We keep getting asked at the pond for a radio-controlled sailing catamaran that's quick, but that one person can carry and fetch back. I'd like us to build one, about 40 a year. It should sell around 650 euros, so aim for 280 euros of material and bought parts per boat, and no more than 2,000 euros of tooling in total. Buyers sail alone, out of an ordinary estate car. With the rig off, the rest must fit in 1.2 x 1.15 x 0.45 m, and the rig can't be longer than 1.75 m. Rigging at the water has to be done without tools. Ready to sail, keep it under 2.5 kg.

It sails outdoors and gets wet all over. Some of our ponds are only 0.3 m deep. It should keep both hulls down under full sail in 5 m/s of wind, and the structure should take 12 N of side force from the sails. It must still steer at 3 m/s. If it goes over, it should lie on its side rather than upside down, nothing may fall out, and the electrics have to stay dry. People will then grab it by the mast and heave, so allow 60 N for that.

Control is an ordinary two-channel hand transmitter, 2.4 GHz. Run it on 6 V, for three hours on a charge. Charging and switching on mustn't mean opening anything that keeps water out. When a motor or a receiver dies, the buyer should find a new one in any hobby shop.

## Design

**What the wind and the water ask**

The car sets the width. I take 1,000 mm over the crossbeam ends, with the hulls' centres 912 apart. At a design mass of 1.9 kg the boat weighs 18.6 N, so its righting moment is 18.6 x 0.456 = 8.5 N m. The sails push about 463 mm above the beams and the fin pushes back 162 below them, a lever of 0.625 m. A hull therefore lifts at 8.5 / 0.625 = 13.6 N. Beating to windward at 1.5 m/s in 5 m/s of wind, the boat has about 6.1 m/s over the deck. With 0.4 m² of sail and a force coefficient of 1.2, that gives 0.6 x 37.2 x 0.4 x 1.2 = 10.7 N. Hulls 700 apart would lift at 10.4 N, which is too little; 912 leaves a quarter in hand.

Sails that fill the mast would have 0.52 m² and push 555 above the beams. Beating, that is 13.9 N, where a hull lifts at 8.5 / 0.717 = 11.9. So main and jib are both cut a good fifth lower, on the same booms. The mast keeps its length, which gives the float at its top a long lever.

The hulls are 1,000 long, up to 86 wide and 111 deep. Each encloses roughly 6 litres, so one can carry the whole boat with plenty to spare.

Two carbon tubes, 12 x 10, cross the boat. Their worst case is the 60 N heave at the mast with both hulls held back by the water: 30 x 0.456 = 13.7 N m. If the forward tube, which is nearer the mast, takes it all, a section modulus of 88 mm³ gives 156 MPa, where carbon tube stands about 500.

**One pod for everything that steers**

I could put a fin and a rudder on each hull. That means two linkages, more holes in thin skins, and one set out of the water whenever a hull flies. One fin and one rudder on the centreline avoid this, and the mast needs a seat there anyway. A moulded nacelle would eat into the tooling money, so the pod is a lattice: four carbon tubes, 8 x 600, on a 38 x 40 grid, threaded through laser-cut 3 mm plywood frames. Plates tabbed between the frames hold the mast, the fin and the rudder servo. A new size costs only a new cutting file.

The fin is 280 deep with a 72 chord at its root. At 1.5 m/s it needs a lift coefficient of 12 / (1,125 x 0.0181) = 0.59 to hold 12 N. Two 5 mm stainless rods carry it; 12 N at half depth gives 1.7 N m, or 68 MPa in them. They lie 90 deep, too far to drill in a thin blade, so I rout the fin from plywood in two grooved halves and glue them round the rods. Rudder and T-foil are routed plywood too, and all three are painted; a sheath under the paint isn't in the model yet. The T-foil's flat top and curved belly pull the stern down, against the bows burying.

At 3 m/s with the helm hard over I allow 37 N on the rudder, 95 below its root. Its 6 mm stainless shaft sees 37 x 95.5 / 21.2 = 167 MPa; a 5 mm one would see 288 and bend. If the pressure moves back to 40% of the chord, its lever is 13 mm, which with bearing friction asks 0.5 to 0.6 N m. A standard servo gives 1 N m at stall and about 0.33 lasting, so hard helm at that speed is for short turns only.

**One sheet, one winch**

One channel steers, so the other must trim both sails. With main and jib on separate sheets I would have to match two lines. Instead mast, main boom and a forward yard turn together and the jib hangs from the yard. The jib's area ahead of the mast brings the sails' centre to about 0.092 m behind the axis, so the wind's moment is 12 x 0.092 = 1.1 N m. The mainsail alone, with its centre about 0.185 m back, would ask 2.2 for the same force.

Letting the rig out to 85° takes 134 mm of sheet. A servo arm sweeping 120° would have to be 77 long for that, too big for the hull, and 1 N m on it pulls only 13 N. A three-turn sail winch with a 16 mm drum has 158 of stroke and pulls 1.1 / 0.0084, or about 130 N. The pulley and guide pass on about half. With the boom at 12° the lever is nearly 80 mm, which leaves 5 N m at the rig at stall, and about 1.4 lasting, against 1.2 with bearing friction.

The winch sits in the starboard hull, out of the spray. Its line runs in a closed loop round an acetal pulley 234 ahead, kept taut by a spring. The sheet turns on that pulley, leaves through a greased brass bush of 1.2 bore, and crosses to a bent stainless guide on the pod. A PTFE liner and ceramic eyelets keep it off the steel.

The mast is a 15 mm carbon tube, raked 13°, on a 12 x 10 carbon foot. At the upper bush the foot bends with 12 x 0.442 = 5.3 N m, or 60 MPa if I ignore its sleeves. It turns in two acetal bushes in an aluminium tube. A spring clip through the foot's plug, below the lower bush, keeps the rig in when the boat is upside down or lifted. At 60 N the clip's shear is 9.5 MPa, where spring wire stands over 500, and the plug's glue carries 0.2 MPa, where epoxy on roughened nylon holds 2 or more. Pull the clip by hand, untie the sheet, and the rig lifts out.

At the masthead a half-litre drinks bottle serves as the float. It costs next to nothing and pushes up with about 5 N.

**Hulls without expensive moulds**

At 160 half shells a year, injection moulds are out of reach. Hand-laid glass is lighter but takes hours per shell. I form ASA sheet over raised plugs, which keeps the tooling simple and suits outdoor use. The plug sets the inside, where frames and strips fit, so uneven thinning doesn't spoil the joints. Deck and keel fall 4° away from the seam so that the shell lifts off. The halves lap joining strips 16 wide. Plywood doublers and frames take the beams, which pass through glued carbon sleeves, so a leaking beam joint can't flood the hull.

**Power and building order**

Five AA nickel cells, 6 V and 2 Ah, lie in the port hull: 12 Wh at 3 W lasts 4 hours. A booted switch and a sealed magnetic charging contact sit in that hull's inner side. A barrel socket would need a cap, which has to come off for every charge; the contact can get wet uncovered. The switch has three places: sail, off and charge. Only on charge do the contact's bare poles carry the battery's voltage, and then the boat can't sail; the fuse limits a short across them. Leads follow the rear beam and enter through grommets filled with sealant.

The plywood groups go onto the pod tubes first, then the beams, fin, rudder and its servo. Trays, frames and sleeves line up each pair of shells as they close. The hulls slide onto the beams and are glued. Winch, radio and battery go in through a 300 x 56 opening in each deck, closed by adhesive film. For service the film peels off and a fresh one goes on.

**Against the brief**

- Transport: met. The platform is 1,035 x 1,000 x 370, against 1,200 x 1,150 x 450, and the rig about 1.54 m long, against 1.75. The hulls don't come off the beams.
- Rigging without tools: met; the clip goes in and the sheet is tied by hand.
- Mass: met at the 1.9 kg design figure. Real ASA walls may bring it to about 2.1, still under 2.5; to be weighed.
- Pond depth: met by estimate, about 0.24 m of draught against 0.3.
- 5 m/s with both hulls down: met by estimate, 10.7 N against 13.6 when beating to windward at 1.5 m/s. Stopping at 0.4 m² of sail costs some pace in light wind, and since the force coefficient and the boat's speed are estimates, it is to be tested afloat.
- 12 N side force: met in the mast's foot, at 60 MPa against about 500, and the fin rods, at 68 against 205 for annealed bar; the pod's glued plywood joints are to be tested.
- Steering at 3 m/s: met for short turns. The shaft has only about 1.2 in hand on annealed bar, and my 37 N is a coefficient of just 37 / (4,500 x 0.0104) = 0.79. At 0.97 it would start to bend, so cold-drawn bar must be specified.
- 60 N by the mast: met along the mast for the clip's shear, the plug's glue and the beams. The clip's bending, about 150 MPa by estimate, and the pod's plywood joints are to be tested. Across the mast it is not met near the top: 60 N at the sails' centre puts 60 x 0.442 = 26.5 N m into the foot, about 300 MPa without its sleeves, but a grip more than 0.73 m above the upper bush takes it past 500, and the mast reaches 1.37 m above it. The foot must be made thicker, to twice its section modulus, before release.
- Lying on its side, nothing falling out, and dry electrics: to be tested. The rudder servo and its plug sit outside the hulls, so they rely on the servo's own sealing and on grease.
- Two channels and 6 V: met, with a transmitter whose end points can be set, so that the winch stops at 85°. Three hours: met if the average draw stays at 3 W, which is to be tested.
- Charging and switching while shut: met; the hulls stay closed, the switch keeps its boot on, and the charging contact has no cap. Its poles must be wiped dry before the switch goes to charge; how they stand up to corrosion is to be tested.
- Hobby-shop spares: met; servo, winch and receiver are standard types.
- Cost: not costed. Parts and tooling must both be priced against the 280 and 2,000 euros before we build. Formed sheet, laser-cut plywood, stock tubes and the bottle serve it.

Weak spots that stay open: the sheet loses its lever as the boom nears the centreline, so the winch stops at 12°. The shells may thin to about 0.7 at the seam, where the strips back them; the first ones are to be measured, and formed from thicker sheet if they prove weak. The plywood lasts only as long as its sealing, and the trays, frames and doublers inside the hulls are still bare in the model: they need a coat of epoxy.

design.py (build123d, millimetres) builds the pieces and their assembly, and ends with product, the parts list, where each made piece names the folder of its shop programs. Its other words: bodies: what moves as one, the first standing still; joins: how the copies of a body hold; joints: a tree, each at 0 in the pose drawn; loops: pins that close a linkage; couples: gears, screws, belts and cables; cables: drawn only; order: each copy with the way it comes from, and how far; show: about six seconds of the product at work; yearly: how many are made in a year; spec: the ratings, loads, sizes and flows of such a product; drives: what moves each axis; balances: it walks, flies, swims or balances. Part 1 of 3:

FILE: design.py
import functools
import math

from build123d import *

# x runs aft from the bows, y to starboard; the boat's heights count from the crossbeams' axes.

PLY = 3
GLUE = 0.1  # glue line; a carbon tube that goes over another is a telescoping one, with room for it
BEVEL, TUBE_BEVEL = 0.4, 0.3
M2_CLEAR, M3_CLEAR = 2.2, 3.2

# ---------------------------------------------------------------- hulls
HULL_LENGTH = 1000
HULL_Y = 456
SHELL = 1.1
HULL_SEAM, BOND = 0.15, 0.2  # methacrylate adhesive, which bonds ASA: between the halves, and on their inside
LINING = SHELL + BOND
STRIP_WIDTH, STRIP = 16, 1  # joining strips, lapped over the seams from inside
BUMPER, TRANSOM = 4, 6  # thicknesses
TRANSOM_X = HULL_LENGTH - TRANSOM
DECK_EDGE = 5
DRAFT = 4  # deck and keel fall away from the seam, so that the shell lifts off the plug that it shrinks onto
FLARE = 1  # the sides lean out toward the deck
BILGE_FULLNESS = 0.65
STERN_X = 935  # the deck turns down to the transom
HULL_ROWS = [  # x, half width, deck, keel, height of the round bilge
    (BUMPER, 15, 1, -51, 17),
    (110, 26, 6, -66, 28),
    (250, 36, 11, -81, 42),
    (380, 41, 16, -91, 48),
    (540, 43, 16, -95, 50),
    (660, 43, 16, -94, 50),
    (780, 43, 16, -85, 46),
    (STERN_X, 40, 14, -62, 32),
    (950, 39, 11, -59, 29),
    (970, 38, -2, -55, 23),
    (HULL_LENGTH, 36, -24, -50, 15),
]
HATCH_X, HATCH_LENGTH, HATCH_WIDTH, HATCH_CORNER = 664, 300, 56, 12  # opened only for service
COVER_LAP, COVER, COVER_BEND = 8, 0.5, 20
TRAY_TOP, TRAY_WINDOW = -16, (58, 8)  # window: width, corner
RADIO_WINDOWS = ((402, 528), (582, 624), (682, 742))  # from, to
FRAME_WEB, FRAME_WINDOW_TOP, LIMBER = 13, -28, 8
GROMMET_X, GROMMET_Z, GROMMET_HOLE, GROMMET_BORE = 830, -4, 8, 5
BUSH_D, BUSH_BORE, BUSH_LENGTH, BUSH_FLANGE = 5, 1.2, 5, (9, 2)  # packed with grease
DRAIN_Z, DRAIN_HOLE = -41, 8  # in each transom
VENT_AT, VENT_HOLE, VENT = (680, 2), 3, (10, 0.3)  # the port hull breathes here, the other through its bush

# ---------------------------------------------------------------- beams and pod
BEAM_D, BEAM_BORE, BEAM_LENGTH = 12, 10, 1000
BEAM_X = (380, 850)
SEAT_D, SEAT_LENGTH = 14, BEAM_LENGTH - 2 * HULL_Y  # a sleeve seals each beam off from the hull, and ends flush with it
DOUBLER, DOUBLER_TOP = 24, 8.8
TRAY = (BEAM_X[0] + (SEAT_D + GLUE) / 2 + PLY, BEAM_X[1] - (SEAT_D + GLUE) / 2 - PLY)  # between the frames that lie on the sleeves
POD_D, POD_BORE, POD_LENGTH = 8, 6, 600
POD_Y, POD_HEIGHT = 19, 40
POD_LOW = -(BEAM_D + POD_D) / 2  # the beams lie on the lower tubes
POD_MID = POD_LOW + POD_HEIGHT / 2
FRAME_RIM = POD_D / 2 + PLY
FRAME_WINDOW = 12
CARRIER = 20  # between its frames
CHEEK_TAB, PLATE_TAB = 12, 18
POD_START = BEAM_X[0] - CARRIER / 2 - PLY
POD_END = POD_START + POD_LENGTH
PLATE_WIDTH = 2 * POD_Y + POD_D
LOWER_PLATE = POD_LOW + POD_D / 2  # undersides
UPPER_PLATE = POD_LOW + POD_HEIGHT - POD_D / 2 - PLY
MAST_TRAY = (440, 551)  # between its frames
SERVO_TRAY = (900, POD_END - PLY)
STERN_PLATE_X = 993

# ---------------------------------------------------------------- fin and rudder
TRAILING_EDGE, FIN_TRAILING_EDGE = 0.1, 0.12  # of the thickness; the router needs an edge of about 1
FIN_NOSE, FIN_ROOT = 484, -22
FIN_CHORD, FIN_THICK, FIN_SPAN, FIN_TAPER = 72, 10, 280, 0.8  # span and taper
FIN_ROD_X, FIN_ROD_D, FIN_ROD_LENGTH, FIN_ROD_THREAD, FIN_ROD_SUNK = (498, 522), 5, 150, 16, 90
FIN_TUBE_D, FIN_TUBE_BORE, FIN_TUBE_LENGTH = 8, 5.2, 48
ROOT_PLATE = (44, 10, 2)  # length, width, thickness
RUDDER_X, RUDDER_NOSE, RUDDER_RANGE = 978, 15, 35  # the shaft lies ahead of the quarter chord, so the blade trails
RUDDER_CHORD, RUDDER_THICK, RUDDER_SPAN, RUDDER_TAPER = 72, 11, 160, 0.8  # span and taper
SHAFT_D, SHAFT_LENGTH, SHAFT_SUNK, SHAFT_FLAT = 6, 137, 60, (0.5, 5)  # flat: depth, length
RUDDER_TUBE_D, RUDDER_TUBE_BORE, RUDDER_TUBE_LENGTH, RUDDER_TUBE_BELOW = 8, 6.1, 68, 28
RUDDER_TUBE_Z = LOWER_PLATE - RUDDER_TUBE_BELOW
RUDDER_ROOT = RUDDER_TUBE_Z - 0.5
FOIL_SPAN, FOIL_CHORD, FOIL_THICK, FOIL_TAPER, FOIL_EDGE = 180, 58, 5.5, 0.7, 1
FOIL_SCREW_X, FOIL_SCREW, FOIL_SCREW_SEAT = (-1, 12), (2, 16), 4.5  # from the quarter chord
FOIL_PILOT, FOIL_PILOT_DEPTH, FOIL_HOLE = 1.4, 14, 2.2
BEAM_Z = FIN_SPAN - FIN_ROOT  # the fin's tip is on the floor

# ---------------------------------------------------------------- steering gear and winch: standard servo size
SERVO_LENGTH, SERVO_WIDTH, SERVO_UP, SERVO_DOWN, SERVO_AXIS = 40.4, 20, 10, 26.7, 10.1
SERVO_EARS, SERVO_EAR, SERVO_HOLES, SERVO_HOLE = 54.5, 2.5, (49.5, 10), 4.4
SERVO_MID = SERVO_AXIS - SERVO_LENGTH / 2
SERVO_BOSS, SPLINE_D, SPLINE_TEETH, SPLINE_HEIGHT = (13, 1.6), 5.9, 25, 3.8
SPLINE_TOP = SERVO_UP + SERVO_BOSS[1] + SPLINE_HEIGHT
SERVO_PILOT, PAD = 2.2, (8, 26)
SERVO_RELIEF, SERVO_LEAD_Z = (2, 4.4, 3), 4 - SERVO_DOWN  # the lead's strain relief
LEAD_NOTCH_X, LEAD_NOTCH = SERVO_AXIS + 0.75, 6  # lets it through the plywood
SERVO_X, SERVO_Z = 925, UPPER_PLATE + PLY
ARM, ARM_THICK, ARM_END = 16, 2, 6  # horn and tiller alike, 1:1
HORN_TOP = SPLINE_TOP + 1.2
ARM_Z = SERVO_Z + HORN_TOP
TILLER_Z = RUDDER_TUBE_Z + RUDDER_TUBE_LENGTH
TILLER_HUB, TILLER_HEIGHT, TILLER_SCREW_Z = 14, ARM_Z - TILLER_Z, 3.5
SHAFT_FLAT_Z = TILLER_Z + TILLER_SCREW_Z - RUDDER_ROOT + SHAFT_SUNK  # up the shaft
BALL_D, BALL_Z, BALL_HEIGHT, LINK_LENGTH, PUSHROD_LENGTH = 4.8, 3, 5, 15, 35
GUIDE_D, GUIDE_WALL, GUIDE_BEND, GUIDE_TOP, GUIDE_END, GUIDE_MOUTH = 7, 1, 18, 64, 600, 28
GUIDE_X = MAST_TRAY[1] - GUIDE_D / 2 - GLUE / 2  # its heel bears on the tray's after frame
GUIDE_LOW = LOWER_PLATE + PLY + GUIDE_D / 2
LINER_D, LINER_BORE = 4, 2.5  # it passes the guide's bends, where the bore goes oval
EYELET_D, EYELET_BORE, EYELET_SHANK, EYELET_RIM = 4.8, 2.4, 4, 1.5
WINCH_X, WINCH_TURNS, DRUM_D, DRUM_FLANGE, DRUM_GROOVE = 790, 3, 16, 22, 3
DRUM_Z = SERVO_UP + SERVO_BOSS[1] + 0.5
LINE_D = 0.6  # braided polyethylene
LOOP_Y, LOOP_Z, GROOVE_PITCH = (DRUM_D + LINE_D) / 2 + 0.1, TRAY_TOP + DRUM_Z + 1.5 + DRUM_GROOVE, DRUM_GROOVE + 1
SHEET_Z = LOOP_Z - GROOVE_PITCH / 2
WINCH_STROKE = WINCH_TURNS * 2 * math.pi * LOOP_Y
PULLEY_X = GUIDE_X + LOOP_Y  # the sheet runs straight from the pulley through the bush to the guide
PULLEY_D, PULLEY_WIDTH, PULLEY_BORE, PULLEY_GROOVE = 22, 9, 6, 2
KEEPER_GAP, KEEPER_WALL, KEEPER_BASE, KEEPER_ARC = 0.3, 2.5, 2, (70, 130)  # arc: from, sweep
POST_D, POST_JOURNAL, POST_HEIGHT = 16, 5.9, LOOP_Z - PULLEY_WIDTH / 2 - TRAY_TOP - KEEPER_BASE
POST_TOP, POST_WASHER = POST_HEIGHT + PULLEY_WIDTH + 0.4, (9, 0.8)
PULLEY_DOUBLER = (50, 80, 4)  # along the hull, across it, corner
SPRING_D, SPRING_WIRE, SPRING_FITTED, SPRING_FREE = 5, 0.5, 28, 20
SPRING_HAULED = (PULLEY_X + WINCH_X - SPRING_FITTED + WINCH_STROKE) / 2  # its forward end; the whole stroke leaves it 13 clear of drum and pulley

# ---------------------------------------------------------------- radio
RECEIVER_AT, RECEIVER = (650, -14), (32, 22, 12)
PLUG, PLUG_PITCH, PLUG_SUNK, PLUG_GRIP, PLUG_KEY = (14, 2.6, 7.8), 2.8, 6, 0.04, 0.6
PIN_PITCH, MINUS, PLUS, SIGNAL = 2.54, -1, 0, 1  # the three rows of a servo plug, from below
PLUG_Y = [k * PLUG_PITCH for k in (-3, -1, 1, 3)]  # power, power, rudder, winch
CELL_D, CELL_LENGTH, CELLS = 14.3, 50.3, 5  # AA
BATTERY_X, BATTERY_LENGTH = 560, CELLS * CELL_D
BATTERY_WINDOWS = ((402, BATTERY_X - BATTERY_LENGTH / 2), (BATTERY_X + BATTERY_LENGTH / 2, 668), (770, 828))  # the strap goes through two
XT30_AT, XT30, XT30_NOSE, XT30_PITCH = (632, 14), (7, 10.2, 5.2), (6, 8.6, 3.6), 5
SWITCH_CASE, SWITCH_PITCH, SWITCH_HOLE = (13.2, 7.9, 9.7), 4.7, 6.2
SWITCH_AT = (750, TRAY_TOP + SWITCH_CASE[1] / 2 + GLUE)  # x and z on the port hull's inner side; the tray keeps its case from turning
CHARGE_AT, CHARGE_HOLE, CHARGE_FLANGE, CHARGE_DEPTH = (715, -4), 8.2, (10, 2), 13
CHARGE_GAP = (3, 5, 0.2)  # insulation between the contact's poles: from, to, how far it lies back
STRAP, STRAP_WIDTH, HOOK_PAD, BATTERY_PAD = 1, 12, 2, (50, 40)
BATTERY_Z = TRAY_TOP + HOOK_PAD
FUSE_AT, FUSE, FUSE_PITCH = (690, -12), (7, 11, 3), 5.1
TIE_Y, LEAD_D, CORE_D = (-330, -110, 110, 330), 1.3, 1.1
POWER_CORES = [(LEAD_D / 2, k * LEAD_D / 2, LEAD_D) for k in (-1, 1)]  # x, z and diameter in the bundle: plus, minus
RUDDER_CORES = [(-LEAD_D / 2, k * CORE_D, CORE_D) for k in (-1, 0, 1)]
AERIAL_AT, AERIAL = (660, 22), (30, 6, 1)

# ---------------------------------------------------------------- rig: x aft of the mast, z up it
MAST_X, RAKE, RIG_ANGLE, CLOSE_HAULED, RIG_RANGE = 460, 13, 52, 12, 85
SOCKET_D, SOCKET_BORE, SOCKET_LENGTH, SOCKET_BELOW = 18, 16, 84, 45
SOCKET_Z = LOWER_PLATE - SOCKET_BELOW
FOOT_D, FOOT_BORE, FOOT_LENGTH, SLEEVE_D = 12, 10, 250, 14
MAST_BUSH_LENGTH, MAST_BUSH_FLANGE, MAST_PLAY = 12, (22, 1), 0.2  # acetal, which hardly swells in water
FOOT_SEAT, JOURNAL_D = FOOT_D + 2 * GLUE, SLEEVE_D - MAST_PLAY  # the socket sleeve is ground to run in its bushes
CLIP_WIRE, CLIP_LENGTH, CLIP_PIN, CLIP_HOLE = 2, 41, 10, 2.5  # R-clip DIN 11024, with its pin and cross hole
RIG_LIFT = 1  # the rig rises so far before the clip meets the lower bush
CLIP_Z = -MAST_BUSH_FLANGE[1] - RIG_LIFT - CLIP_WIRE / 2  # from the foot's end
FOOT_PLUG_STEM, FOOT_PLUG_LEAD, FOOT_PLUG_SPIGOT, FOOT_DRAIN = 9, 1.5, 10, 4
COLLAR_D, COLLAR_LENGTH = 20, 26
COLLAR_Z = SOCKET_Z + SOCKET_LENGTH
BOOM_Z = 94
FITTING_WIDTH, FITTING_HEIGHT, FITTING_REACH, FITTING_ARM, FITTING_FILLET, SPAR_SEAT = 16, 28, 32, 12, 3.5, 10
SLEEVE_LENGTH = BOOM_Z - FITTING_HEIGHT / 2 - COLLAR_Z - COLLAR_LENGTH
MAST_D, MAST_LENGTH = 15, 1300
MAST_Z = BOOM_Z + FITTING_HEIGHT / 2
SPAR_D, SPAR_BORE = 8, 6
SPAR_HOLE = SPAR_D + 2 * GLUE
BOOM_LENGTH, BOOM_RISE, BOOM_EYES = 520, 17, (138, 215, 524)
YARD_LENGTH, YARD_DROP, YARD_EYES = 282, 8, (115, 287)
EYE_THICK, EYE_RIM, EYE_HOLE = 3, 2.5, 3
HOUND_Z, HOUND_HEIGHT, HOUND_REACH, HOUND_RIM = 987, 12, 17, 2.5
MASTHEAD, CRANE_RISE = 19, 6  # mast top to the float's axis
CAP_D, CAP_NOSE, CAP_ROUND, CAP_TAIL, CAP_SPIGOT, CAP_GAP = 32, 22, 12, 14, 30, 0.15
LUG_AT, LUG_D, LUG_HOLE = (11, -1), 6, 2.4  # for the main halyard, from the mast's top
FLOAT_D, FLOAT_LENGTH, FLOAT_NECK, FLOAT_SHOULDER, FLOAT_WALL = 58, 243, (25, 17), 55, 0.35
FLOAT_HEEL, FLOAT_PUSH_UP = 10, 8  # the base is pushed in, inside its rounded standing ring
NECK_BORE, NECK_THREAD, NECK_BEAD, NECK_RING = 21.7, (27.4, 1.5, 8), (28, 9.5, 11.2), (33, 15.3, 17)  # PCO 1881; diameter, from, to
CRANE_D, CRANE_LENGTH, CRANE_SUNK = 4, 330, 15
CORD, LOOP_BEND, SWIVEL_BEND = 0.8, 2, 2.8
BOWSIE, BOWSIE_PITCH, BOWSIE_HOLE = (19, 5, 1), 6.35, 1.2

# ---------------------------------------------------------------- sails: x from the luff, z along it from the tack
CLOTH, SEAM, LACE_HOLE = 0.2, 10, 3
BROADSEAM = 0.004  # of its length, a panel's upper edge is rounded; taped to an even lap, this gives the sail its belly
BATTEN_WIDTH, BATTEN_THICK, STICKER = 3, 0.5, 11
MAIN_TACK, MAIN_DEPTH, FOOT_ROUND = (10, 115), 28, 12
MAIN_LUFF = (0, 205, 440, 671, 896)  # tack, seams, head
MAIN_LEECH = ((460, 135), (424, 308), (340, 520), (258, 725), (168, 920))
MAIN_BATTENS, GAFF_LENGTH, GAFF_FOOT = (210, 165, 135), 255, (7, 715)
LACING_X, LACING_Z = 6, (12, 150, 280, 410, 555, 706, 886)
MAIN_CLEW = (452, 139)
MAIN_PATCHES = {
    "tack": ((0, 0), (50, 10), (26, 26), (0, 36)),
    "head": ((0, 896), (0, 838), (10, 838), (28, 900)),
    "clew": ((460, 135), (446, 199), (436, 197), (438, 162), (392, 172), (389, 163), (424, 145), (381, 117), (384, 106)),
}
JIB_TACK, JIB_LUFF_ANGLE, JIB_DEPTH, JIB_ANGLE, JIB_RANGE = (-369, 82), 21.5, 20, 8, 15
JIB_LUFF = (0, 243, 502, 595)
JIB_LEECH = ((301, 192), (210, 361), (91, 554), (28, 612))
JIB_BATTENS, LUFF_TAPE = (125, 60), (14, 34, 563)  # tape: width, from, to
JIB_HOLES = {"tack": (6, 11), "clew": (292, 193), "head": (12, 593)}
JIB_PATCHES = {
    "tack": ((0, 0), (48, 24), (0, 32)),
    "clew": ((301, 192), (280, 231), (260, 160)),
    "head": ((0, 595), (0, 565), (56, 586), (28, 612)),
}
JIB_BOOM_D, JIB_BOOM_BORE, JIB_BOOM_LENGTH, JIB_BOOM_RISE, JIB_BOOM_NOSE = 6, 4, 380, 11, (-387, 65)
JIB_BOOM_EYES = (4, 108, 280, JIB_BOOM_LENGTH - EYE_THICK / 2)  # forestay and tack line, swivel, sheet, outhaul

UPRIGHT = (Align.CENTER, Align.CENTER, Align.MIN)
HANGING = (Align.CENTER, Align.CENTER, Align.MAX)


def polar(length, degrees):
    return Vector(length * math.cos(math.radians(degrees)), length * math.sin(math.radians(degrees)))


# ================================================================ hulls
def hull_row(x):
    """Half width, deck, keel and bilge at x, on fair curves that never overshoot the rows."""
    pairs = list(zip(HULL_ROWS, HULL_ROWS[1:]))
    rates = [[(v - u) / (b[0] - a[0]) for u, v in zip(a, b)] for a, b in pairs]
    slopes = [rates[0], *([2 * p * q / (p + q) if p * q > 0 else 0 for p, q in zip(a, b)] for a, b in zip(rates, rates[1:])), rates[-1]]
    k = sum(row[0] < x for row in HULL_ROWS[1:-1])
    a, b = pairs[k]
    step = b[0] - a[0]
    t = (x - a[0]) / step
    if not 0 <= t <= 1:
        end, slope = (a, slopes[0]) if t < 0 else (b, slopes[-1])
        return [v + s * (x - end[0]) for v, s in zip(end, slope)][1:]
    return [(1 + 2 * t) * (1 - t) ** 2 * u + t * t * (3 - 2 * t) * v + step * t * (1 - t) * ((1 - t) * p - t * q)
            for u, v, p, q in zip(a, b, slopes[k], slopes[k + 1])][1:]


def hull_half(x, z):
    """Half width of the skin on the hull's side."""
    half, deck = hull_row(x)[:2]
    return half - math.tan(math.radians(FLARE)) * (deck - half * math.tan(math.radians(DRAFT)) - DECK_EDGE - z)


def hull_line(x, side, inset=0.0):
    """Half of the section at x, from the deck's seam round to the keel, inset from the skin."""
    row = hull_row(x)
    sink = [inset * math.hypot(1, b - a) for a, b in zip(hull_row(x - 0.5), hull_row(x + 0.5))]
    half, deck, keel, turn = row[0] - sink[0], row[1] - sink[1], row[2] + sink[2], row[2] + row[3]
    edge, fall = DECK_EDGE - inset, math.tan(math.radians(DRAFT))
    centre = Vector(half - edge, deck - fall * (half - edge) - edge * math.hypot(1, fall))
    corner = [(side * p.X, p.Y) for p in (centre + polar(edge, a) for a in (90 - DRAFT, 45, -FLARE))]
    bilge, waist = turn + BILGE_FULLNESS * (keel - turn), hull_half(x, turn) - sink[0]
    with BuildLine(Plane.XY) as line:
        Line((0, deck), corner[0])
        ThreePointArc(*corner)
        Line(corner[2], (side * waist, turn))
        Bezier((side * waist, turn), (side * (hull_half(x, bilge) - sink[0]), bilge),
               (side * waist * BILGE_FULLNESS, keel + fall * waist * BILGE_FULLNESS), (0, keel))
    return Wire(line.edges())


def shell_section(x, side):
    outer, inner = hull_line(x, side), hull_line(x, side, SHELL)
    seams = [Edge.make_line(outer @ end, inner @ end) for end in (0, 1)]
    return Plane.YZ.offset(x) * Face(Wire([*outer.edges(), *inner.edges(), *seams]))


def hull_section(x, inset):
    return Face(Wire([*hull_line(x, 1, inset).edges(), *hull_line(x, -1, inset).edges()]))


def stations(first, last, count):
    return [first + (last - first) * k / count for k in range(count + 1)]


@functools.cache
def shell_blank(side):
    """The half shell as it leaves its mould; side 1 lies to starboard of the seam."""
    fore = [shell_section(x, side) for x in stations(BUMPER, STERN_X, 24)]
    stern = [shell_section(x, side) for x in stations(STERN_X, HULL_LENGTH, 10)]
    with BuildPart() as shell:
        loft(fore)
        loft(stern)
    return shell.part


def shell_holes(side, inboard):
    """x, z and diameter of each hole through the side."""
    holes = [(x, 0, SEAT_D + 2 * GLUE) for x in BEAM_X]
    if inboard:
        holes.append((GROMMET_X, GROMMET_Z, GROMMET_HOLE))
    if inboard and side < 0:
        holes.append((GUIDE_X, SHEET_Z, BUSH_D + 2 * GLUE))
    if inboard and side > 0:
        holes += [(*SWITCH_AT, SWITCH_HOLE), (*CHARGE_AT, CHARGE_HOLE), (*VENT_AT, VENT_HOLE)]
    return holes


def half_shell(side, inboard):
    blank = shell_blank(side)
    with BuildPart() as shell:
        add(blank)
        split(bisect_by=Plane((0, side * HULL_SEAM / 2, 0), z_dir=(0, side, 0)))
        with BuildSketch(Plane.XZ):
            for x, z, d in shell_holes(side, inboard):
                with Locations((x, z)):
                    Circle(d / 2)
        extrude(amount=60, both=True, mode=Mode.SUBTRACT)
        with BuildSketch():
            with Locations((HATCH_X, 0)):
                RectangleRounded(HATCH_LENGTH, HATCH_WIDTH, HATCH_CORNER)
        extrude(amount=30, mode=Mode.SUBTRACT)
    return shell.part


def make_port_outer_shell():
    return half_shell(-1, False)


def make_port_inner_shell():
    return half_shell(1, True)


def make_starboard_inner_shell():
    return half_shell(-1, True)


def make_starboard_outer_shell():
    return half_shell(1, False)


KEEL, DECK = 0, -1  # the lowest and the highest edge of a section
STRIPS = {  # seam, from, to; bow bulkhead and transom stop on their ends
    "Keel strip": (KEEL, BUMPER + PLY + GLUE, TRANSOM_X - GLUE),
    "Fore deck strip": (DECK, BUMPER + PLY + GLUE, HATCH_X - HATCH_LENGTH / 2),
    "Aft deck strip": (DECK, HATCH_X + HATCH_LENGTH / 2, TRANSOM_X - GLUE),
}


def across_seam(x, seam, inset, width):
    """The two edges of the section at x that meet on a seam, cut to this width."""
    return [hull_line(x, side, inset).edges().sort_by(Axis.Y)[seam].split(Plane((side * width / 2, 0, 0), z_dir=(side, 0, 0)), keep=Keep.BOTTOM)
            for side in (-1, 1)]


def strip_section(x, seam):
    outer, inner = (across_seam(x, seam, inset, STRIP_WIDTH) for inset in (LINING, LINING + STRIP))
    rims = [Edge.make_line(*[max(edge @ 0, edge @ 1, key=lambda p: abs(p.X)) for edge in pair]) for pair in zip(outer, inner)]
    return Plane.YZ.offset(x) * Face(Wire([*outer, *inner, *rims]))


def strip_runs(first, last):
    """Stations ahead of the stern's turn, and closer ones in it."""
    return [stations(a, b, math.ceil((b - a) / step)) for a, b, step in ((first, min(last, STERN_X), 30), (STERN_X, last, 6)) if b > a]


def joining_strip(seam, first, last):
    runs = [[strip_section(x, seam) for x in run] for run in strip_runs(first, last)]
    with BuildPart() as strip:
        for sections in runs:
            loft(sections)
    return strip.part


def make_keel_strip():
    return joining_strip(*STRIPS["Keel strip"])


def make_fore_deck_strip():
    return joining_strip(*STRIPS["Fore deck strip"])


def make_aft_deck_strip():
    return joining_strip(*STRIPS["Aft deck strip"])


def hull_frame(x):
    """Lies on a beam's sleeve, carries the tray and backs both seams; x is its narrower face."""
    half, _, keel, _ = hull_row(x)
    section, inside_strips = hull_section(x, LINING), hull_section(x, LINING + STRIP + GLUE)
    shoulder = [(hull_half(x, z) - LINING - PLY - GLUE, z) for z in (DOUBLER_TOP - DOUBLER - GLUE, DOUBLER)]
    window = FRAME_WINDOW_TOP - keel - FRAME_WEB
    with BuildSketch() as notches:
        Rectangle(STRIP_WIDTH + 2 * GLUE, -3 * keel)
        add(inside_strips, mode=Mode.SUBTRACT)
        Polygon(*shoulder, *[(2 * half, z) for _, z in shoulder[::-1]], align=None)  # for the doublers
        mirror(about=Plane.YZ)
    with BuildPart() as frame:
        with BuildSketch():
            add(section)
            add(notches.sketch, mode=Mode.SUBTRACT)
            with Locations((0, TRAY_TOP - PLY / 2)):
                Rectangle(PLATE_TAB + 2 * GLUE, PLY + 2 * GLUE, mode=Mode.SUBTRACT)
            with Locations((0, FRAME_WINDOW_TOP - window / 2)):
                SlotOverall(2 * (half - FRAME_WEB), window, mode=Mode.SUBTRACT)
            with Locations((0, keel + LINING + STRIP)):  # lets the bilge run aft to the drain
                Circle(LIMBER / 2, mode=Mode.SUBTRACT)
        extrude(amount=PLY)
    return frame.part


def make_fore_hull_frame():
    return hull_frame(TRAY[0] - PLY)


def make_aft_hull_frame():
    return hull_frame(TRAY[1] + PLY)


def make_beam_doubler():
    """Spreads the sleeve's load over the inside of the skin; its hole has room for the skin's slope."""
    with BuildPart() as doubler:
        with BuildSketch():
            with Locations((0, DOUBLER_TOP - DOUBLER / 2)):
                RectangleRounded(DOUBLER, DOUBLER, 2)
            Circle(SEAT_D / 2 + 2 * GLUE, mode=Mode.SUBTRACT)
        extrude(amount=PLY)
    return doubler.part


def hull_plate(x, inset, thick):
    section = hull_section(x, inset)
    with BuildPart() as plate:
        extrude(section, amount=thick, dir=(0, 0, 1))
    return plate.part


def make_bow_bulkhead():
    return hull_plate(BUMPER, SHELL + GLUE, PLY)


def make_transom():
    """Bevelled all round, so that its whole edge lies on the shells."""
    sections = [Pos(0, 0, z) * hull_section(TRANSOM_X + z, SHELL + GLUE) for z in (0, TRANSOM)]
    with BuildPart() as transom:
        loft(sections, ruled=True)
        with Locations((0, DRAIN_Z, TRANSOM)):
            Hole(DRAIN_HOLE / 2)
    return transom.part


def make_drain_bung():
    """Its head lies on z = 0; the hole squeezes its shank."""
    with BuildPart() as bung:
        Cylinder(DRAIN_HOLE / 2 + 2, 2.5, align=UPRIGHT)
        fillet(bung.edges().group_by(Axis.Z)[-1], 1)
        Cylinder(DRAIN_HOLE / 2 + 0.4, TRANSOM + 2, align=HANGING)
        chamfer(bung.edges().group_by(Axis.Z)[0], 1.2)
    return bung.part


def make_vent_patch():
    return tube(VENT[0], 0, VENT[1])


def make_bow_bumper():
    return hull_plate(BUMPER, 0, BUMPER)


def make_hatch_cover():
    """Self-adhesive film, creased along the deck's ridge, which is the x axis; a fresh one goes on after each service."""
    wing = HATCH_WIDTH / 2 + COVER_LAP
    with BuildPart() as cover:
        with BuildSketch(Plane.YZ):
            with BuildLine():
                for lift in (0, COVER):
                    ridge = [polar(-wing, DRAFT), Vector(0, 0), polar(wing, -DRAFT)]
                    FilletPolyline(*[p + Vector(0, lift) for p in ridge], radius=COVER_BEND + lift)
                for tip in (ridge[0], ridge[2]):
                    Line(tip, tip + Vector(0, COVER))
            make_face()
        extrude(amount=HATCH_LENGTH / 2 + COVER_LAP, both=True)
        with BuildSketch():
            RectangleRounded(HATCH_LENGTH + 2 * COVER_LAP, 2 * wing - 0.2, HATCH_CORNER)
        extrude(amount=5, both=True, mode=Mode.INTERSECT)
    return cover.part


def tray_outline(windows):
    """From frame to frame, with a tab through each."""
    edge = [(x, hull_half(x, TRAY_TOP - PLY / 2) - LINING) for x in stations(*TRAY, 16)]
    with BuildSketch() as outline:
        Polygon(*[(x, -y) for x, y in edge], *edge[::-1], align=None)
        with Locations((sum(TRAY) / 2, 0)):
            Rectangle(TRAY[1] - TRAY[0] + 2 * PLY, PLATE_TAB)
        for start, end in windows:
            with Locations(((start + end) / 2, 0)):
                RectangleRounded(end - start, *TRAY_WINDOW, mode=Mode.SUBTRACT)
    return outline.sketch


def servo_holes():
    return [(SERVO_MID + i * SERVO_HOLES[0] / 2, j * SERVO_HOLES[1] / 2) for i in (-1, 1) for j in (-1, 1)]


def servo_cutout():
    with BuildSketch() as cutout:
        with Locations((SERVO_MID, 0)):
            Rectangle(SERVO_LENGTH + 0.5, SERVO_WIDTH + 0.5)
        with Locations((LEAD_NOTCH_X, 0)):
            Circle(LEAD_NOTCH / 2)
        with Locations(*servo_holes()):
            Circle(SERVO_PILOT / 2)
    return cutout.sketch


def make_radio_tray():
    outline, cutout = tray_outline(RADIO_WINDOWS), servo_cutout()
    with BuildPart() as tray:
        with BuildSketch():
            add(outline)
            with Locations((WINCH_X, 0)):
                add(cutout, mode=Mode.SUBTRACT)
            with Locations((PULLEY_X, 0)):
                Circle(M3_CLEAR / 2 + GLUE, mode=Mode.SUBTRACT)
        extrude(amount=PLY)
    return tray.part


def make_pulley_doubler():
    """Glued under the radio tray with its grain across the hull, it carries the pulley post's tilt out to both skins."""
    with BuildPart() as doubler:
        with BuildSketch():
            RectangleRounded(*PULLEY_DOUBLER)
            Circle(M3_CLEAR / 2 + GLUE, mode=Mode.SUBTRACT)
        extrude(amount=PLY)
    return doubler.part


def make_battery_tray():
    outline = tray_outline(BATTERY_WINDOWS)
    with BuildPart() as tray:
        extrude(outline, amount=PLY)
    return tray.part


def make_screw_pad():
    """The servo's case lies toward -x."""
    with BuildPart() as pad:
        with BuildSketch():
            Rectangle(*PAD)
            with GridLocations(0, SERVO_HOLES[1], 1, 2):
                Circle(SERVO_PILOT / 2, mode=Mode.SUBTRACT)
            with Locations((LEAD_NOTCH_X - SERVO_MID - SERVO_HOLES[0] / 2, 0)):
                Circle(LEAD_NOTCH / 2, mode=Mode.SUBTRACT)
        extrude(amount=PLY)
    return pad.part


def make_sheet_bush():
    with BuildPart() as bush:
        Cylinder(BUSH_FLANGE[0] / 2, BUSH_FLANGE[1], align=HANGING)
        Cylinder(BUSH_D / 2, BUSH_LENGTH, align=UPRIGHT)
        Hole(BUSH_BORE / 2)
        ends = bush.edges().filter_by(GeomType.CIRCLE).group_by(Axis.Z)
        chamfer(ends[0] + ends[-1], BEVEL)
    return bush.part


# ================================================================ tubes
def tube(outside, bore, length, bevel=0.0):
    with BuildPart() as piece:
        Cylinder(outside / 2, length, align=UPRIGHT)
        if bore:
            Hole(bore / 2)
        if bevel:
            chamfer(piece.edges().filter_by(GeomType.CIRCLE), bevel)
    return piece.part


def make_crossbeam():
    return tube(BEAM_D, BEAM_BORE, BEAM_LENGTH, TUBE_BEVEL)


def make_beam_sleeve():
    return tube(SEAT_D, BEAM_D + 2 * GLUE, SEAT_LENGTH, TUBE_BEVEL)


def make_pod_tube():
    return tube(POD_D, POD_BORE, POD_LENGTH, TUBE_BEVEL)


def make_mast_tube():
    return tube(SOCKET_D, SOCKET_BORE, SOCKET_LENGTH - MAST_BUSH_FLANGE[1], TUBE_BEVEL)


def make_mast_bush():
    """One in each end of the mast tube; the upper one's flange carries the thrust collar, and the lower one's stops the clip."""
    flange, thick = MAST_BUSH_FLANGE
    with BuildPart() as bush:
        Cylinder(flange / 2, thick, align=UPRIGHT)
        Cylinder(SOCKET_BORE / 2, MAST_BUSH_LENGTH - thick, align=HANGING)
        chamfer(bush.edges().group_by(Axis.Z)[0], BEVEL)
        with Locations((0, 0, thick)):
            CounterSinkHole(SLEEVE_D / 2, SLEEVE_D / 2 + 0.8, counter_sink_angle=90)
    return bush.part


def make_foot_plug():
    """Leads the mast's foot into its socket and lets it drain; its stem takes the clip under the socket."""
    with BuildPart() as plug:
        Cylinder(FOOT_BORE / 2 - GLUE, FOOT_PLUG_SPIGOT, align=UPRIGHT)
        chamfer(plug.edges().group_by(Axis.Z)[-1], 1)
        Cylinder(CLIP_PIN / 2, FOOT_PLUG_STEM, align=HANGING)
        chamfer(plug.edges().group_by(Axis.Z)[0], FOOT_PLUG_LEAD)
        Cone(CLIP_PIN / 2, JOURNAL_D / 2 - TUBE_BEVEL, FOOT_PLUG_LEAD, align=HANGING)
        Hole(FOOT_DRAIN / 2)
        with Locations(Location((0, 0, CLIP_Z), (0, 90, 0))):
            Hole(CLIP_HOLE / 2)
    return plug.part


def make_mast_clip():
    """Keeps the rig in the boat in a capsize, and pulls out by hand. Its straight leg is the x axis, and its bent leg grips the plug's stem."""
    grip, loop, bend, y = (CLIP_PIN + CLIP_WIRE + GLUE) / 2, 2.4 * CLIP_WIRE, 2 * CLIP_WIRE, 3.2 * CLIP_WIRE
    x = math.sqrt((grip + bend) ** 2 - y**2)  # the bends beside the stem have their centres at -x, y and x, y
    back = -x - math.sqrt((bend + loop) ** 2 - (y - loop) ** 2)
    to_loop, to_grip = loop / (loop + bend), grip / (grip + bend)
    tip = CLIP_LENGTH + back - loop - CLIP_WIRE / 2
    with BuildPart() as clip:
        with BuildLine():
            leg = Line((tip, 0), (back, 0))
            for end in ((back - to_loop * (x + back), loop + to_loop * (y - loop)), (-to_grip * x, to_grip * y), (to_grip * x, to_grip * y),
                        Vector(x, y) + polar(bend, -40)):
                leg = TangentArc(leg @ 1, end, tangent=leg % 1)
        with BuildSketch(Plane.YZ.offset(tip)):
            Circle(CLIP_WIRE / 2)
        sweep()
        chamfer(clip.faces().filter_by(Plane.YZ).sort_by(Axis.X)[-1].edges(), BEVEL)
    return clip.part


def make_fin_tube():
    return tube(FIN_TUBE_D, FIN_TUBE_BORE, FIN_TUBE_LENGTH, TUBE_BEVEL)


def make_rudder_tube():
    return tube(RUDDER_TUBE_D, RUDDER_TUBE_BORE, RUDDER_TUBE_LENGTH, TUBE_BEVEL)


def make_mast_foot():
    return tube(FOOT_D, FOOT_BORE, FOOT_LENGTH, TUBE_BEVEL)


def make_socket_sleeve():
    return tube(JOURNAL_D, FOOT_SEAT, SOCKET_LENGTH, TUBE_BEVEL)


def make_boom_sleeve():
    return tube(SLEEVE_D, FOOT_SEAT, SLEEVE_LENGTH)


def make_thrust_collar():
    return tube(COLLAR_D, FOOT_SEAT, COLLAR_LENGTH, BEVEL)


def make_mast():
    return tube(MAST_D, FOOT_SEAT, MAST_LENGTH)


def make_main_boom():
    return tube(SPAR_D, SPAR_BORE, BOOM_LENGTH)


def make_yard():
    return tube(SPAR_D, SPAR_BORE, YARD_LENGTH)


def make_jib_boom():
    return tube(JIB_BOOM_D, JIB_BOOM_BORE, JIB_BOOM_LENGTH)


def make_crane_rod():
    return tube(CRANE_D, 0, CRANE_LENGTH)


# ================================================================ plywood groups of the pod
def pod_frame(tubes=True, plates=True):
    """A frame across the pod, about its middle: slotted for two plates, or notched for two cheeks."""
    with BuildPart() as frame:
        with BuildSketch():
            RectangleRounded(2 * (POD_Y + FRAME_RIM), POD_HEIGHT + 2 * FRAME_RIM, FRAME_RIM)
            if tubes:
                Circle(FRAME_WINDOW / 2, mode=Mode.SUBTRACT)
                with GridLocations(2 * POD_Y, POD_HEIGHT, 2, 2):
                    Circle(POD_D / 2 + GLUE, mode=Mode.SUBTRACT)
            if plates:
                with GridLocations(0, UPPER_PLATE - LOWER_PLATE, 1, 2):
                    Rectangle(PLATE_TAB + 2 * GLUE, PLY + 2 * GLUE, mode=Mode.SUBTRACT)
            else:
                with GridLocations(2 * (POD_Y + FRAME_RIM), 0, 2, 1):
                    Rectangle(2 * PLY, CHEEK_TAB + 2 * GLUE, mode=Mode.SUBTRACT)
        extrude(amount=PLY)
    return frame.part


def make_carrier_frame():
    return pod_frame(plates=False)


def make_tray_frame():
    return pod_frame()


def make_stern_plate():
    return pod_frame(tubes=False)


def make_carrier_cheek():
    with BuildPart() as cheek:
        with BuildSketch():
            with Locations((0, POD_MID)):
                Rectangle(CARRIER, POD_HEIGHT)
                Rectangle(CARRIER + 2 * PLY, CHEEK_TAB)
            Circle(BEAM_D / 2 + GLUE, mode=Mode.SUBTRACT)
        extrude(amount=PLY)
    return cheek.part


def plate_outline(first, last, tail):
    """A plate between two frames, with a tab through the first and a tongue that ends at tail."""
    with BuildSketch() as outline:
        with Locations(((first + last) / 2, 0)):
            Rectangle(last - first, PLATE_WIDTH)
        with Locations(((first - PLY + tail) / 2, 0)):
            Rectangle(tail - first + PLY, PLATE_TAB)
    return outline.sketch


def mast_plate(level):
    outline = plate_outline(*MAST_TRAY, MAST_TRAY[1] + PLY)
    lean, seat = math.tan(math.radians(RAKE)), SOCKET_D + 2 * GLUE
    with BuildPart() as plate:
        with BuildSketch():
            add(outline)
            with Locations((MAST_X + lean * (level + PLY / 2), 0)):  # oval, for the raked tube
                SlotOverall(seat * math.hypot(1, lean) + PLY * lean, seat, mode=Mode.SUBTRACT)
            with Locations(*[(x, 0) for x in FIN_ROD_X]):
                Circle(FIN_TUBE_D / 2 + GLUE, mode=Mode.SUBTRACT)
            if level == UPPER_PLATE:
                with Locations((GUIDE_X + 10, 0)):
                    SlotCenterToCenter(20, GUIDE_D + 2 * GLUE, mode=Mode.SUBTRACT)
        extrude(amount=PLY)
    return plate.part


def make_upper_mast_plate():
    return mast_plate(UPPER_PLATE)


def make_lower_mast_plate():
    return mast_plate(LOWER_PLATE)


def rudder_plate(servo):
    outline, cutout = plate_outline(*SERVO_TRAY, STERN_PLATE_X + PLY), servo_cutout()
    with BuildPart() as plate:
        with BuildSketch():
            add(outline)
            with Locations((RUDDER_X, 0)):
                Circle(RUDDER_TUBE_D / 2 + GLUE, mode=Mode.SUBTRACT)
            if servo:
                with Locations((SERVO_X, 0)):
                    add(cutout, rotation=180, mode=Mode.SUBTRACT)
            else:
                with Locations((SERVO_X - SERVO_MID, 0)):  # drains the tray
                    SlotOverall(SERVO_LENGTH, SERVO_WIDTH, mode=Mode.SUBTRACT)
        extrude(amount=PLY)
    return plate.part


def make_servo_plate():
    return rudder_plate(True)


def make_lower_rudder_plate():
    return rudder_plate(False)


GUIDE_PATH = [(0, GUIDE_MOUTH, GUIDE_LOW), (0, 0, GUIDE_LOW), (0, 0, GUIDE_TOP), (GUIDE_END - GUIDE_X, 0, GUIDE_TOP)]


def guide_tube(outside, bore, short=0.0):
    """A tube on the guide's path, which stops so far short of both its ends."""
    mouth, heel, knee, end = map(Vector, GUIDE_PATH)
    mouth, end = mouth - Vector(0, short, 0), end - Vector(short, 0, 0)
    x, y, z = Vector(GUIDE_BEND, 0, 0), Vector(0, GUIDE_BEND, 0), Vector(0, 0, GUIDE_BEND)
    with BuildPart() as guide:
        with BuildLine():
            Line(mouth, heel + y)
            TangentArc(heel + y, heel + z, tangent=(0, -1, 0))
            Line(heel + z, knee - z)
            TangentArc(knee - z, knee + x, tangent=(0, 0, 1))
            Line(knee + x, end)
        with BuildSketch(Plane(mouth, z_dir=(0, -1, 0))):
            Circle(outside / 2)
            Circle(bore / 2, mode=Mode.SUBTRACT)
        sweep()
        chamfer([face.inner_wires()[0].edge() for face in guide.faces().filter_by(GeomType.PLANE)], BEVEL)
    return guide.part


def make_sheet_guide():
    """Takes the sheet in from starboard, turns it on the centreline and lets it out under the boom."""
    return guide_tube(GUIDE_D, GUIDE_D - 2 * GUIDE_WALL)


def make_guide_liner():
    """Lies between the two eyelets, so that the sheet touches no metal in the guide."""
    return guide_tube(LINER_D, LINER_BORE, EYELET_SHANK)


def make_guide_eyelet():
    with BuildPart() as eyelet:
        Cylinder(GUIDE_D / 2, EYELET_RIM, align=UPRIGHT)
        Cylinder(EYELET_D / 2, EYELET_SHANK, align=HANGING)
        Hole(EYELET_BORE / 2)
        fillet(eyelet.faces().sort_by(Axis.Z)[-1].inner_wires()[0].edges(), EYELET_RIM)
        fillet(eyelet.faces().sort_by(Axis.Z)[-1].outer_wire().edges(), 0.7)
    return eyelet.part


def naca(s, tail=TRAILING_EDGE):
    """Half thickness of the NACA four-digit section at the share s of the chord, for a thickness of 1, with a blunt tail."""
    return 5 * (0.2969 * math.sqrt(s) - 0.126 * s - 0.3516 * s**2 + 0.2843 * s**3 - 0.1036 * s**4) * (1 - 0.3 * tail) + s * tail / 2


FOIL_STATIONS = [(1 - math.cos(math.pi * k / 14)) / 2 for k in range(15)]


def blade_section(chord, thick, size, z):
    """About the quarter chord, which is upright."""
    side = [(size * chord * (s - 0.25), size * thick * naca(s)) for s in FOIL_STATIONS]
    with BuildSketch(Plane.XY.offset(z)) as section:
        with BuildLine():
            skin = Spline(*side[::-1], *[(x, -y) for x, y in side[1:]])
            Line(skin @ 1, skin @ 0)
        make_face()
    return section.sketch


FIN_QUARTER = FIN_NOSE + FIN_CHORD / 4
RUDDER_QUARTER = RUDDER_CHORD / 4 - RUDDER_NOSE  # from the shaft


def fin_half_section(size, z):
    side = [(size * FIN_CHORD * (s - 0.25), size * FIN_THICK * naca(s, FIN_TRAILING_EDGE)) for s in FOIL_STATIONS]
    with BuildSketch(Plane.XY.offset(z)) as section:
        with BuildLine():
            Spline(*side)
            Polyline(side[-1], (side[-1][0], 0), side[0])
        make_face()
    return section.sketch


def make_starboard_fin_half():
    """The two halves are glued together round the rods, which lie deeper than a drill reaches."""
    sections = [fin_half_section(1, 0), fin_half_section(FIN_TAPER, -FIN_SPAN)]
    groove = (FIN_ROD_D + GLUE) / 2
    with BuildPart() as half:
        loft(sections, ruled=True)
        with Locations(*[(x - FIN_QUARTER, 0, -FIN_ROD_SUNK) for x in FIN_ROD_X]):
            Cylinder(groove, FIN_ROD_SUNK, align=UPRIGHT, mode=Mode.SUBTRACT)
            Sphere(groove, mode=Mode.SUBTRACT)
    return half.part


def make_port_fin_half():
    return mirror(make_starboard_fin_half(), about=Plane.XZ)


def make_rudder_blade():
    sections = [blade_section(RUDDER_CHORD, RUDDER_THICK, 1, 0), blade_section(RUDDER_CHORD, RUDDER_THICK, RUDDER_TAPER, -RUDDER_SPAN)]
    with BuildPart() as blade:
        loft(sections, ruled=True)
        with Locations((-RUDDER_QUARTER, 0, 0)):
            Hole((SHAFT_D + GLUE) / 2, SHAFT_SUNK)
        with Locations(*[(x, 0, -RUDDER_SPAN) for x in FOIL_SCREW_X]):
            Cylinder(FOIL_PILOT / 2, FOIL_PILOT_DEPTH, align=UPRIGHT, mode=Mode.SUBTRACT)
    return blade.part


def foil_belly(s, size):
    """x and depth of the T-foil's underside; its top is flat, so that it pulls the stern down."""
    return size * FOIL_CHORD * (s - 0.25), FOIL_EDGE + size * (FOIL_THICK - FOIL_EDGE) * (2 * naca(s) - s * TRAILING_EDGE)


def foil_section(size, y):
    belly = [(x, -depth) for x, depth in (foil_belly(s, size) for s in FOIL_STATIONS)]
    with BuildSketch(Plane.XZ.offset(-y)) as section:
        with BuildLine():
            Spline(*belly)
            Polyline(belly[-1], (belly[-1][0], 0), (belly[0][0], 0), belly[0])
        make_face()
    return section.sketch


def make_t_foil():
    sections = [foil_section(FOIL_TAPER, -FOIL_SPAN / 2), foil_section(1, 0), foil_section(FOIL_TAPER, FOIL_SPAN / 2)]
    with BuildPart() as foil:
        loft(sections, ruled=True)
        with Locations(*[Location((x, 0, -FOIL_SCREW_SEAT), (180, 0, 0)) for x in FOIL_SCREW_X]):
            CounterSinkHole(FOIL_HOLE / 2, FOIL_SCREW[0], counter_sink_angle=90)
    return foil.part


def make_root_plate():
    """Bedded on the fin's root, it spreads the pull of the nuts over the plywood."""
    with BuildPart() as plate:
        with BuildSketch():
            SlotOverall(*ROOT_PLATE[:2])
            with GridLocations(FIN_ROD_X[1] - FIN_ROD_X[0], 0, 2, 1):
                Circle(FIN_TUBE_BORE / 2, mode=Mode.SUBTRACT)
        extrude(amount=ROOT_PLATE[2])
    return plate.part


def make_fin_rod():
    return tube(FIN_ROD_D, 0, FIN_ROD_LENGTH, BEVEL)


def make_rudder_shaft():
    with BuildPart() as shaft:
        Cylinder(SHAFT_D / 2, SHAFT_LENGTH, align=UPRIGHT)
        chamfer(shaft.edges().filter_by(GeomType.CIRCLE), BEVEL)
        with Locations((0, -SHAFT_D / 2, SHAFT_FLAT_Z)):  # flat for the tiller's set screw; its shoulder keeps the rudder from dropping
            Box(SHAFT_D, 2 * SHAFT_FLAT[0], SHAFT_FLAT[1], mode=Mode.SUBTRACT)
    return shaft.part


# ================================================================ steering gear and winch
def pear(big, small, reach):
    """Two circles of these radii, reach apart along x, joined by their tangents."""
    angle = math.degrees(math.acos((big - small) / reach))
    tip = Vector(reach, 0)
    with BuildSketch() as outline:
        with BuildLine():
            ThreePointArc(polar(big, angle), (-big, 0), polar(big, -angle))
            Line(polar(big, -angle), tip + polar(small, -angle))
            ThreePointArc(tip + polar(small, -angle), (reach + small, 0), tip + polar(small, angle))
            Line(tip + polar(small, angle), polar(big, angle))
        make_face()
    return outline.sketch


def make_tiller():
    arm = pear(TILLER_HUB / 2, ARM_END / 2, ARM)
    with BuildPart() as tiller:
        extrude(arm, amount=-ARM_THICK)
        Cylinder(TILLER_HUB / 2, TILLER_HEIGHT, align=HANGING)
        Hole(RUDDER_TUBE_BORE / 2)
        chamfer(tiller.faces().sort_by(Axis.Z)[0].inner_wires()[0].edges(), TUBE_BEVEL)
        with Locations((ARM, 0, 0)):
            Hole(M2_CLEAR / 2)
        with BuildSketch(Plane.YZ):  # M3 set screw
            with Locations((0, TILLER_SCREW_Z - TILLER_HEIGHT)):
                Circle(3 / 2)
        extrude(amount=-TILLER_HUB, mode=Mode.SUBTRACT)
    return tiller.part

def make_servo_case():
    """The ears' underside is z = 0 and the output is the z axis; the lead leaves at +x."""
    with BuildPart() as case:
        with BuildSketch(Plane.XY.offset(-SERVO_DOWN)):
            with Locations((SERVO_MID, 0)):
                RectangleRounded(SERVO_LENGTH, SERVO_WIDTH, 1)
        extrude(amount=SERVO_UP + SERVO_DOWN)
        for z in (5, -18):  # seams of lid and floor
            with BuildSketch(Plane.XY.offset(z)):
                with Locations((SERVO_MID, 0)):
                    Rectangle(SERVO_LENGTH + 1, SERVO_WIDTH + 1)
                    RectangleRounded(SERVO_LENGTH - 0.5, SERVO_WIDTH - 0.5, 1, mode=Mode.SUBTRACT)
            extrude(amount=0.25, mode=Mode.SUBTRACT)
        with BuildSketch():
            with Locations((SERVO_MID, 0)):
                RectangleRounded(SERVO_EARS, SERVO_WIDTH, 1.6)
            with Locations(*servo_holes()):
                Circle(SERVO_HOLE / 2, mode=Mode.SUBTRACT)
        extrude(amount=SERVO_EAR)
        with BuildSketch(Plane.XY.offset(SERVO_UP)):
            Circle(SERVO_BOSS[0] / 2)
            with Locations((-8, 0)):
                Circle(5)
        extrude(amount=SERVO_BOSS[1])
        with Locations((0, 0, SERVO_UP + SERVO_BOSS[1])):
            Hole(SPLINE_D / 2 + 0.05, 6)
        with Locations((SERVO_AXIS, 0, SERVO_LEAD_Z)):
            Box(*SERVO_RELIEF, align=(Align.MIN, Align.CENTER, Align.CENTER))
    return case.part


def make_servo_output():
    with BuildPart() as output:
        with Locations((0, 0, SPLINE_TOP)):
            Cylinder(SPLINE_D / 2, SPLINE_HEIGHT + 6, align=HANGING)
            with PolarLocations(SPLINE_D / 2, SPLINE_TEETH):
                Box(0.6, 0.3, SPLINE_HEIGHT - 0.4, align=HANGING, mode=Mode.SUBTRACT)
            Hole(3 / 2, 6)
    return output.part


def make_servo_horn():
    # Horn and drum sit on the 25-tooth spline; their sockets are drawn without the teeth
    arm = pear(SPLINE_D / 2 + 1.5, ARM_END / 2, ARM)
    with BuildPart() as horn:
        extrude(arm, amount=-ARM_THICK)
        Cylinder(SPLINE_D / 2 + 1.5, HORN_TOP - DRUM_Z, align=HANGING)
        with Locations((0, 0, SPLINE_TOP - HORN_TOP)):
            Cylinder(SPLINE_D / 2, SPLINE_HEIGHT, align=HANGING, mode=Mode.SUBTRACT)
        Hole(M3_CLEAR / 2)
        with Locations((ARM, 0, 0)):
            Hole(M2_CLEAR / 2)
    return horn.part


def make_winch_drum():
    """Two grooves: one winds the loop in while the other pays it out."""
    height = 2 * DRUM_GROOVE + 3
    with BuildPart() as drum:
        Cylinder(DRUM_D / 2, height, align=UPRIGHT)
        with Locations(*[(0, 0, k * GROOVE_PITCH) for k in range(3)]):
            Cylinder(DRUM_FLANGE / 2, 1, align=UPRIGHT)
        Cylinder(SPLINE_D / 2, SPLINE_TOP - DRUM_Z, align=UPRIGHT, mode=Mode.SUBTRACT)
        with Locations((0, 0, height)):
            CounterBoreHole(M3_CLEAR / 2, DRUM_D / 2 - 2, height - HORN_TOP + DRUM_Z)
    return drum.part


def make_link_ball():
    with BuildPart() as ball:
        with Locations((0, 0, BALL_Z)):
            Sphere(BALL_D / 2)
        Cone(2.2, 1.6, 1.4, align=UPRIGHT)
        split(bisect_by=Plane.XY.offset(BALL_HEIGHT), keep=Keep.BOTTOM)
        Hole(2.05 / 2)
    return ball.part


def make_link_socket():
    with BuildPart() as socket:
        Cylinder(4, 2.4)
        with BuildSketch(Plane.YZ.offset(3.2)):
            Circle(2)
        extrude(amount=LINK_LENGTH - 3.2)
        Sphere(BALL_D / 2 + 0.03, mode=Mode.SUBTRACT)
        with Locations(Plane.YZ.offset(LINK_LENGTH)):
            Cylinder(1.7 / 2, 9, align=HANGING, mode=Mode.SUBTRACT)  # the rod cuts its own thread, which locks it
    return socket.part


def make_pushrod():
    return tube(2, 0, PUSHROD_LENGTH, 0.2)


def make_return_pulley():
    """The loop returns round its upper groove; the lower one turns the sheet toward the pod."""
    with BuildPart() as pulley:
        Cylinder(PULLEY_D / 2, PULLEY_WIDTH, align=UPRIGHT)
        with Locations(*[(0, 0, (PULLEY_WIDTH + k * GROOVE_PITCH) / 2) for k in (-1, 1)]):
            Cylinder(PULLEY_D / 2, PULLEY_GROOVE, mode=Mode.SUBTRACT)
            Cylinder(DRUM_D / 2, PULLEY_GROOVE)
        Hole(PULLEY_BORE / 2)
        ends = pulley.edges().filter_by(GeomType.CIRCLE).group_by(Axis.Z)
        chamfer(ends[0] + ends[-1], BEVEL)
    return pulley.part


def make_line_keeper():
    """Clamped under the post; its wall keeps a slack sheet in the pulley's groove."""
    inside = PULLEY_D / 2 + KEEPER_GAP
    with BuildPart() as keeper:
        with BuildSketch(Plane.XZ.rotated((0, 0, KEEPER_ARC[0]))):
            with Locations((inside, 0)):
                Rectangle(KEEPER_WALL, KEEPER_BASE + POST_HEIGHT + PULLEY_WIDTH, align=Align.MIN)
        revolve(axis=Axis.Z, revolution_arc=KEEPER_ARC[1])
        Cylinder(inside + KEEPER_WALL + 1, KEEPER_BASE, align=UPRIGHT)
        Hole(M3_CLEAR / 2 + GLUE)
    return keeper.part


def make_pulley_post():
    with BuildPart() as post:
        Cylinder(POST_D / 2, POST_HEIGHT, align=UPRIGHT)
        Cylinder(POST_JOURNAL / 2, POST_TOP, align=UPRIGHT)
        chamfer(post.edges().group_by(Axis.Z)[-1], TUBE_BEVEL)
        Hole(M3_CLEAR / 2)
    return post.part


def make_loop_spring():
    return tube(SPRING_D, SPRING_D - 2 * SPRING_WIRE, SPRING_FITTED)


# ================================================================ radio gear
def plug_outline(grip=0.0):
    """Across a servo plug or its socket; two cut corners let it in one way up."""
    with BuildSketch() as outline:
        Rectangle(PLUG[1] - grip, PLUG[2])
        chamfer(outline.vertices().group_by(Axis.X)[0], PLUG_KEY)
    return outline.sketch


def make_receiver_case():
    # Only the four sockets in use are drawn
    length, width, height = RECEIVER
    socket = plug_outline(PLUG_GRIP)
    with BuildPart() as case:
        Box(length, width, height, align=UPRIGHT)
        fillet(case.edges().filter_by(Axis.Z), 1.5)
        with Locations((-PLUG_SUNK / 2, 0, 1)):
            Box(length - PLUG_SUNK - 2, width - 2, height - 2, align=UPRIGHT, mode=Mode.SUBTRACT)
        with BuildSketch(Plane.YZ.offset(length / 2)):
            with Locations(*[(y, height / 2) for y in PLUG_Y]):
                add(socket)
        extrude(amount=-PLUG_SUNK, mode=Mode.SUBTRACT)
        with Locations(Location((-length / 2, 0, 4), (0, 90, 0))):  # aerial
            Cylinder(0.8, 4, mode=Mode.SUBTRACT)
    return case.part


def make_receiver_board():
    length, width = RECEIVER[0] - PLUG_SUNK - 2, RECEIVER[1] - 2
    with BuildPart() as board:
        Box(length, width, 1, align=UPRIGHT)
        with Locations((-6, 3, 1), (2, -4, 1)):  # radio chip and controller
            Box(5, 5, 1, align=UPRIGHT)
        with Locations((length / 2 - 1.25, 0, 1)):  # header
            Box(2.5, width - 1, PLUG[2], align=UPRIGHT)
    return board.part


def make_receiver_aerial():
    with BuildPart() as aerial:
        with BuildSketch():
            RectangleRounded(*AERIAL[:2], 1)
        extrude(amount=AERIAL[2])
    return aerial.part


def make_servo_plug():
    outline = plug_outline()
    with BuildPart() as plug:
        extrude(Plane.YZ * outline, amount=PLUG[0])
    return plug.part


def make_lead_socket():
    outline = plug_outline(PLUG_GRIP)
    with BuildPart() as socket:
        with Locations((PLUG_SUNK, 0, 0)):
            Box(16, PLUG[1] + 1.4, PLUG[2] + 1.4, align=(Align.MAX, Align.CENTER, Align.CENTER))
        extrude(Plane.YZ * outline, amount=PLUG_SUNK, mode=Mode.SUBTRACT)
    return socket.part


def make_battery_plug():
    """XT30; it meets its socket at x = 0."""
    with BuildPart() as plug:
        Box(*XT30, align=(Align.MAX, Align.CENTER, Align.CENTER))
        Box(*XT30_NOSE, align=(Align.MIN, Align.CENTER, Align.CENTER))
        chamfer(plug.edges().filter_by(Axis.X).filter_by(lambda e: e.center().X > 0).group_by(Axis.Y)[0], 1)  # keys it
    return plug.part


def make_battery_socket():
    with BuildPart() as socket:
        Box(XT30[0] + XT30_NOSE[0], *XT30[1:], align=(Align.MIN, Align.CENTER, Align.CENTER))
        Box(*XT30_NOSE[:2], XT30_NOSE[2] - PLUG_GRIP, align=(Align.MIN, Align.CENTER, Align.CENTER), mode=Mode.SUBTRACT)
    return socket.part


def make_battery():
    with BuildPart() as pack:
        with BuildSketch(Plane.XZ):
            with Locations((0, CELL_D / 2)):
                with GridLocations(CELL_D, 0, CELLS, 1):
                    Circle(CELL_D / 2)
                Rectangle((CELLS - 1) * CELL_D, 0.7 * CELL_D)  # shrink sleeve
        extrude(amount=CELL_LENGTH / 2, both=True)
    return pack.part


def make_battery_strap():
    girth = PLY + HOOK_PAD + CELL_D
    with BuildPart() as strap:
        with BuildSketch(Plane.XZ):
            with Locations((0, girth / 2 - PLY)):
                RectangleRounded(BATTERY_LENGTH + 2 * STRAP, girth + 2 * STRAP, STRAP)
                Rectangle(BATTERY_LENGTH, girth, mode=Mode.SUBTRACT)
        extrude(amount=STRAP_WIDTH / 2, both=True)
    return strap.part


def hook_pad(length, width):
    with BuildPart() as pad:
        with BuildSketch():
            RectangleRounded(length, width, 2)
        extrude(amount=HOOK_PAD)
    return pad.part


def make_receiver_pad():
    return hook_pad(RECEIVER[0] - 4, RECEIVER[1] - 2)


def make_battery_pad():
    return hook_pad(*BATTERY_PAD)


def make_fuse():
    with BuildPart() as fuse:
        Box(*FUSE, align=UPRIGHT)
        fillet(fuse.edges().filter_by(Axis.Z), 0.6)
        with Locations(*[Location((k * FUSE_PITCH / 2, FUSE[1] / 2, FUSE[2] / 2), (-90, 0, 0)) for k in (-1, 1)]):
            Cylinder(0.4, 3, align=UPRIGHT)
    return fuse.part


def lead_seal(cores):
    """Sealant, squeezed into the grommet round the cores; it closes on them and grips them."""
    with BuildPart() as seal:
        with BuildSketch():
            Circle(GROMMET_BORE / 2)
            for x, z, d in cores:
                with Locations((x, z)):
                    Circle((d + GLUE) / 2, mode=Mode.SUBTRACT)
        extrude(amount=2.3, both=True)
    return seal.part


def make_port_lead_seal():
    return lead_seal(POWER_CORES)


def make_starboard_lead_seal():
    return lead_seal([(x, z, d + 2 * GLUE) for x, z, d in POWER_CORES + RUDDER_CORES])
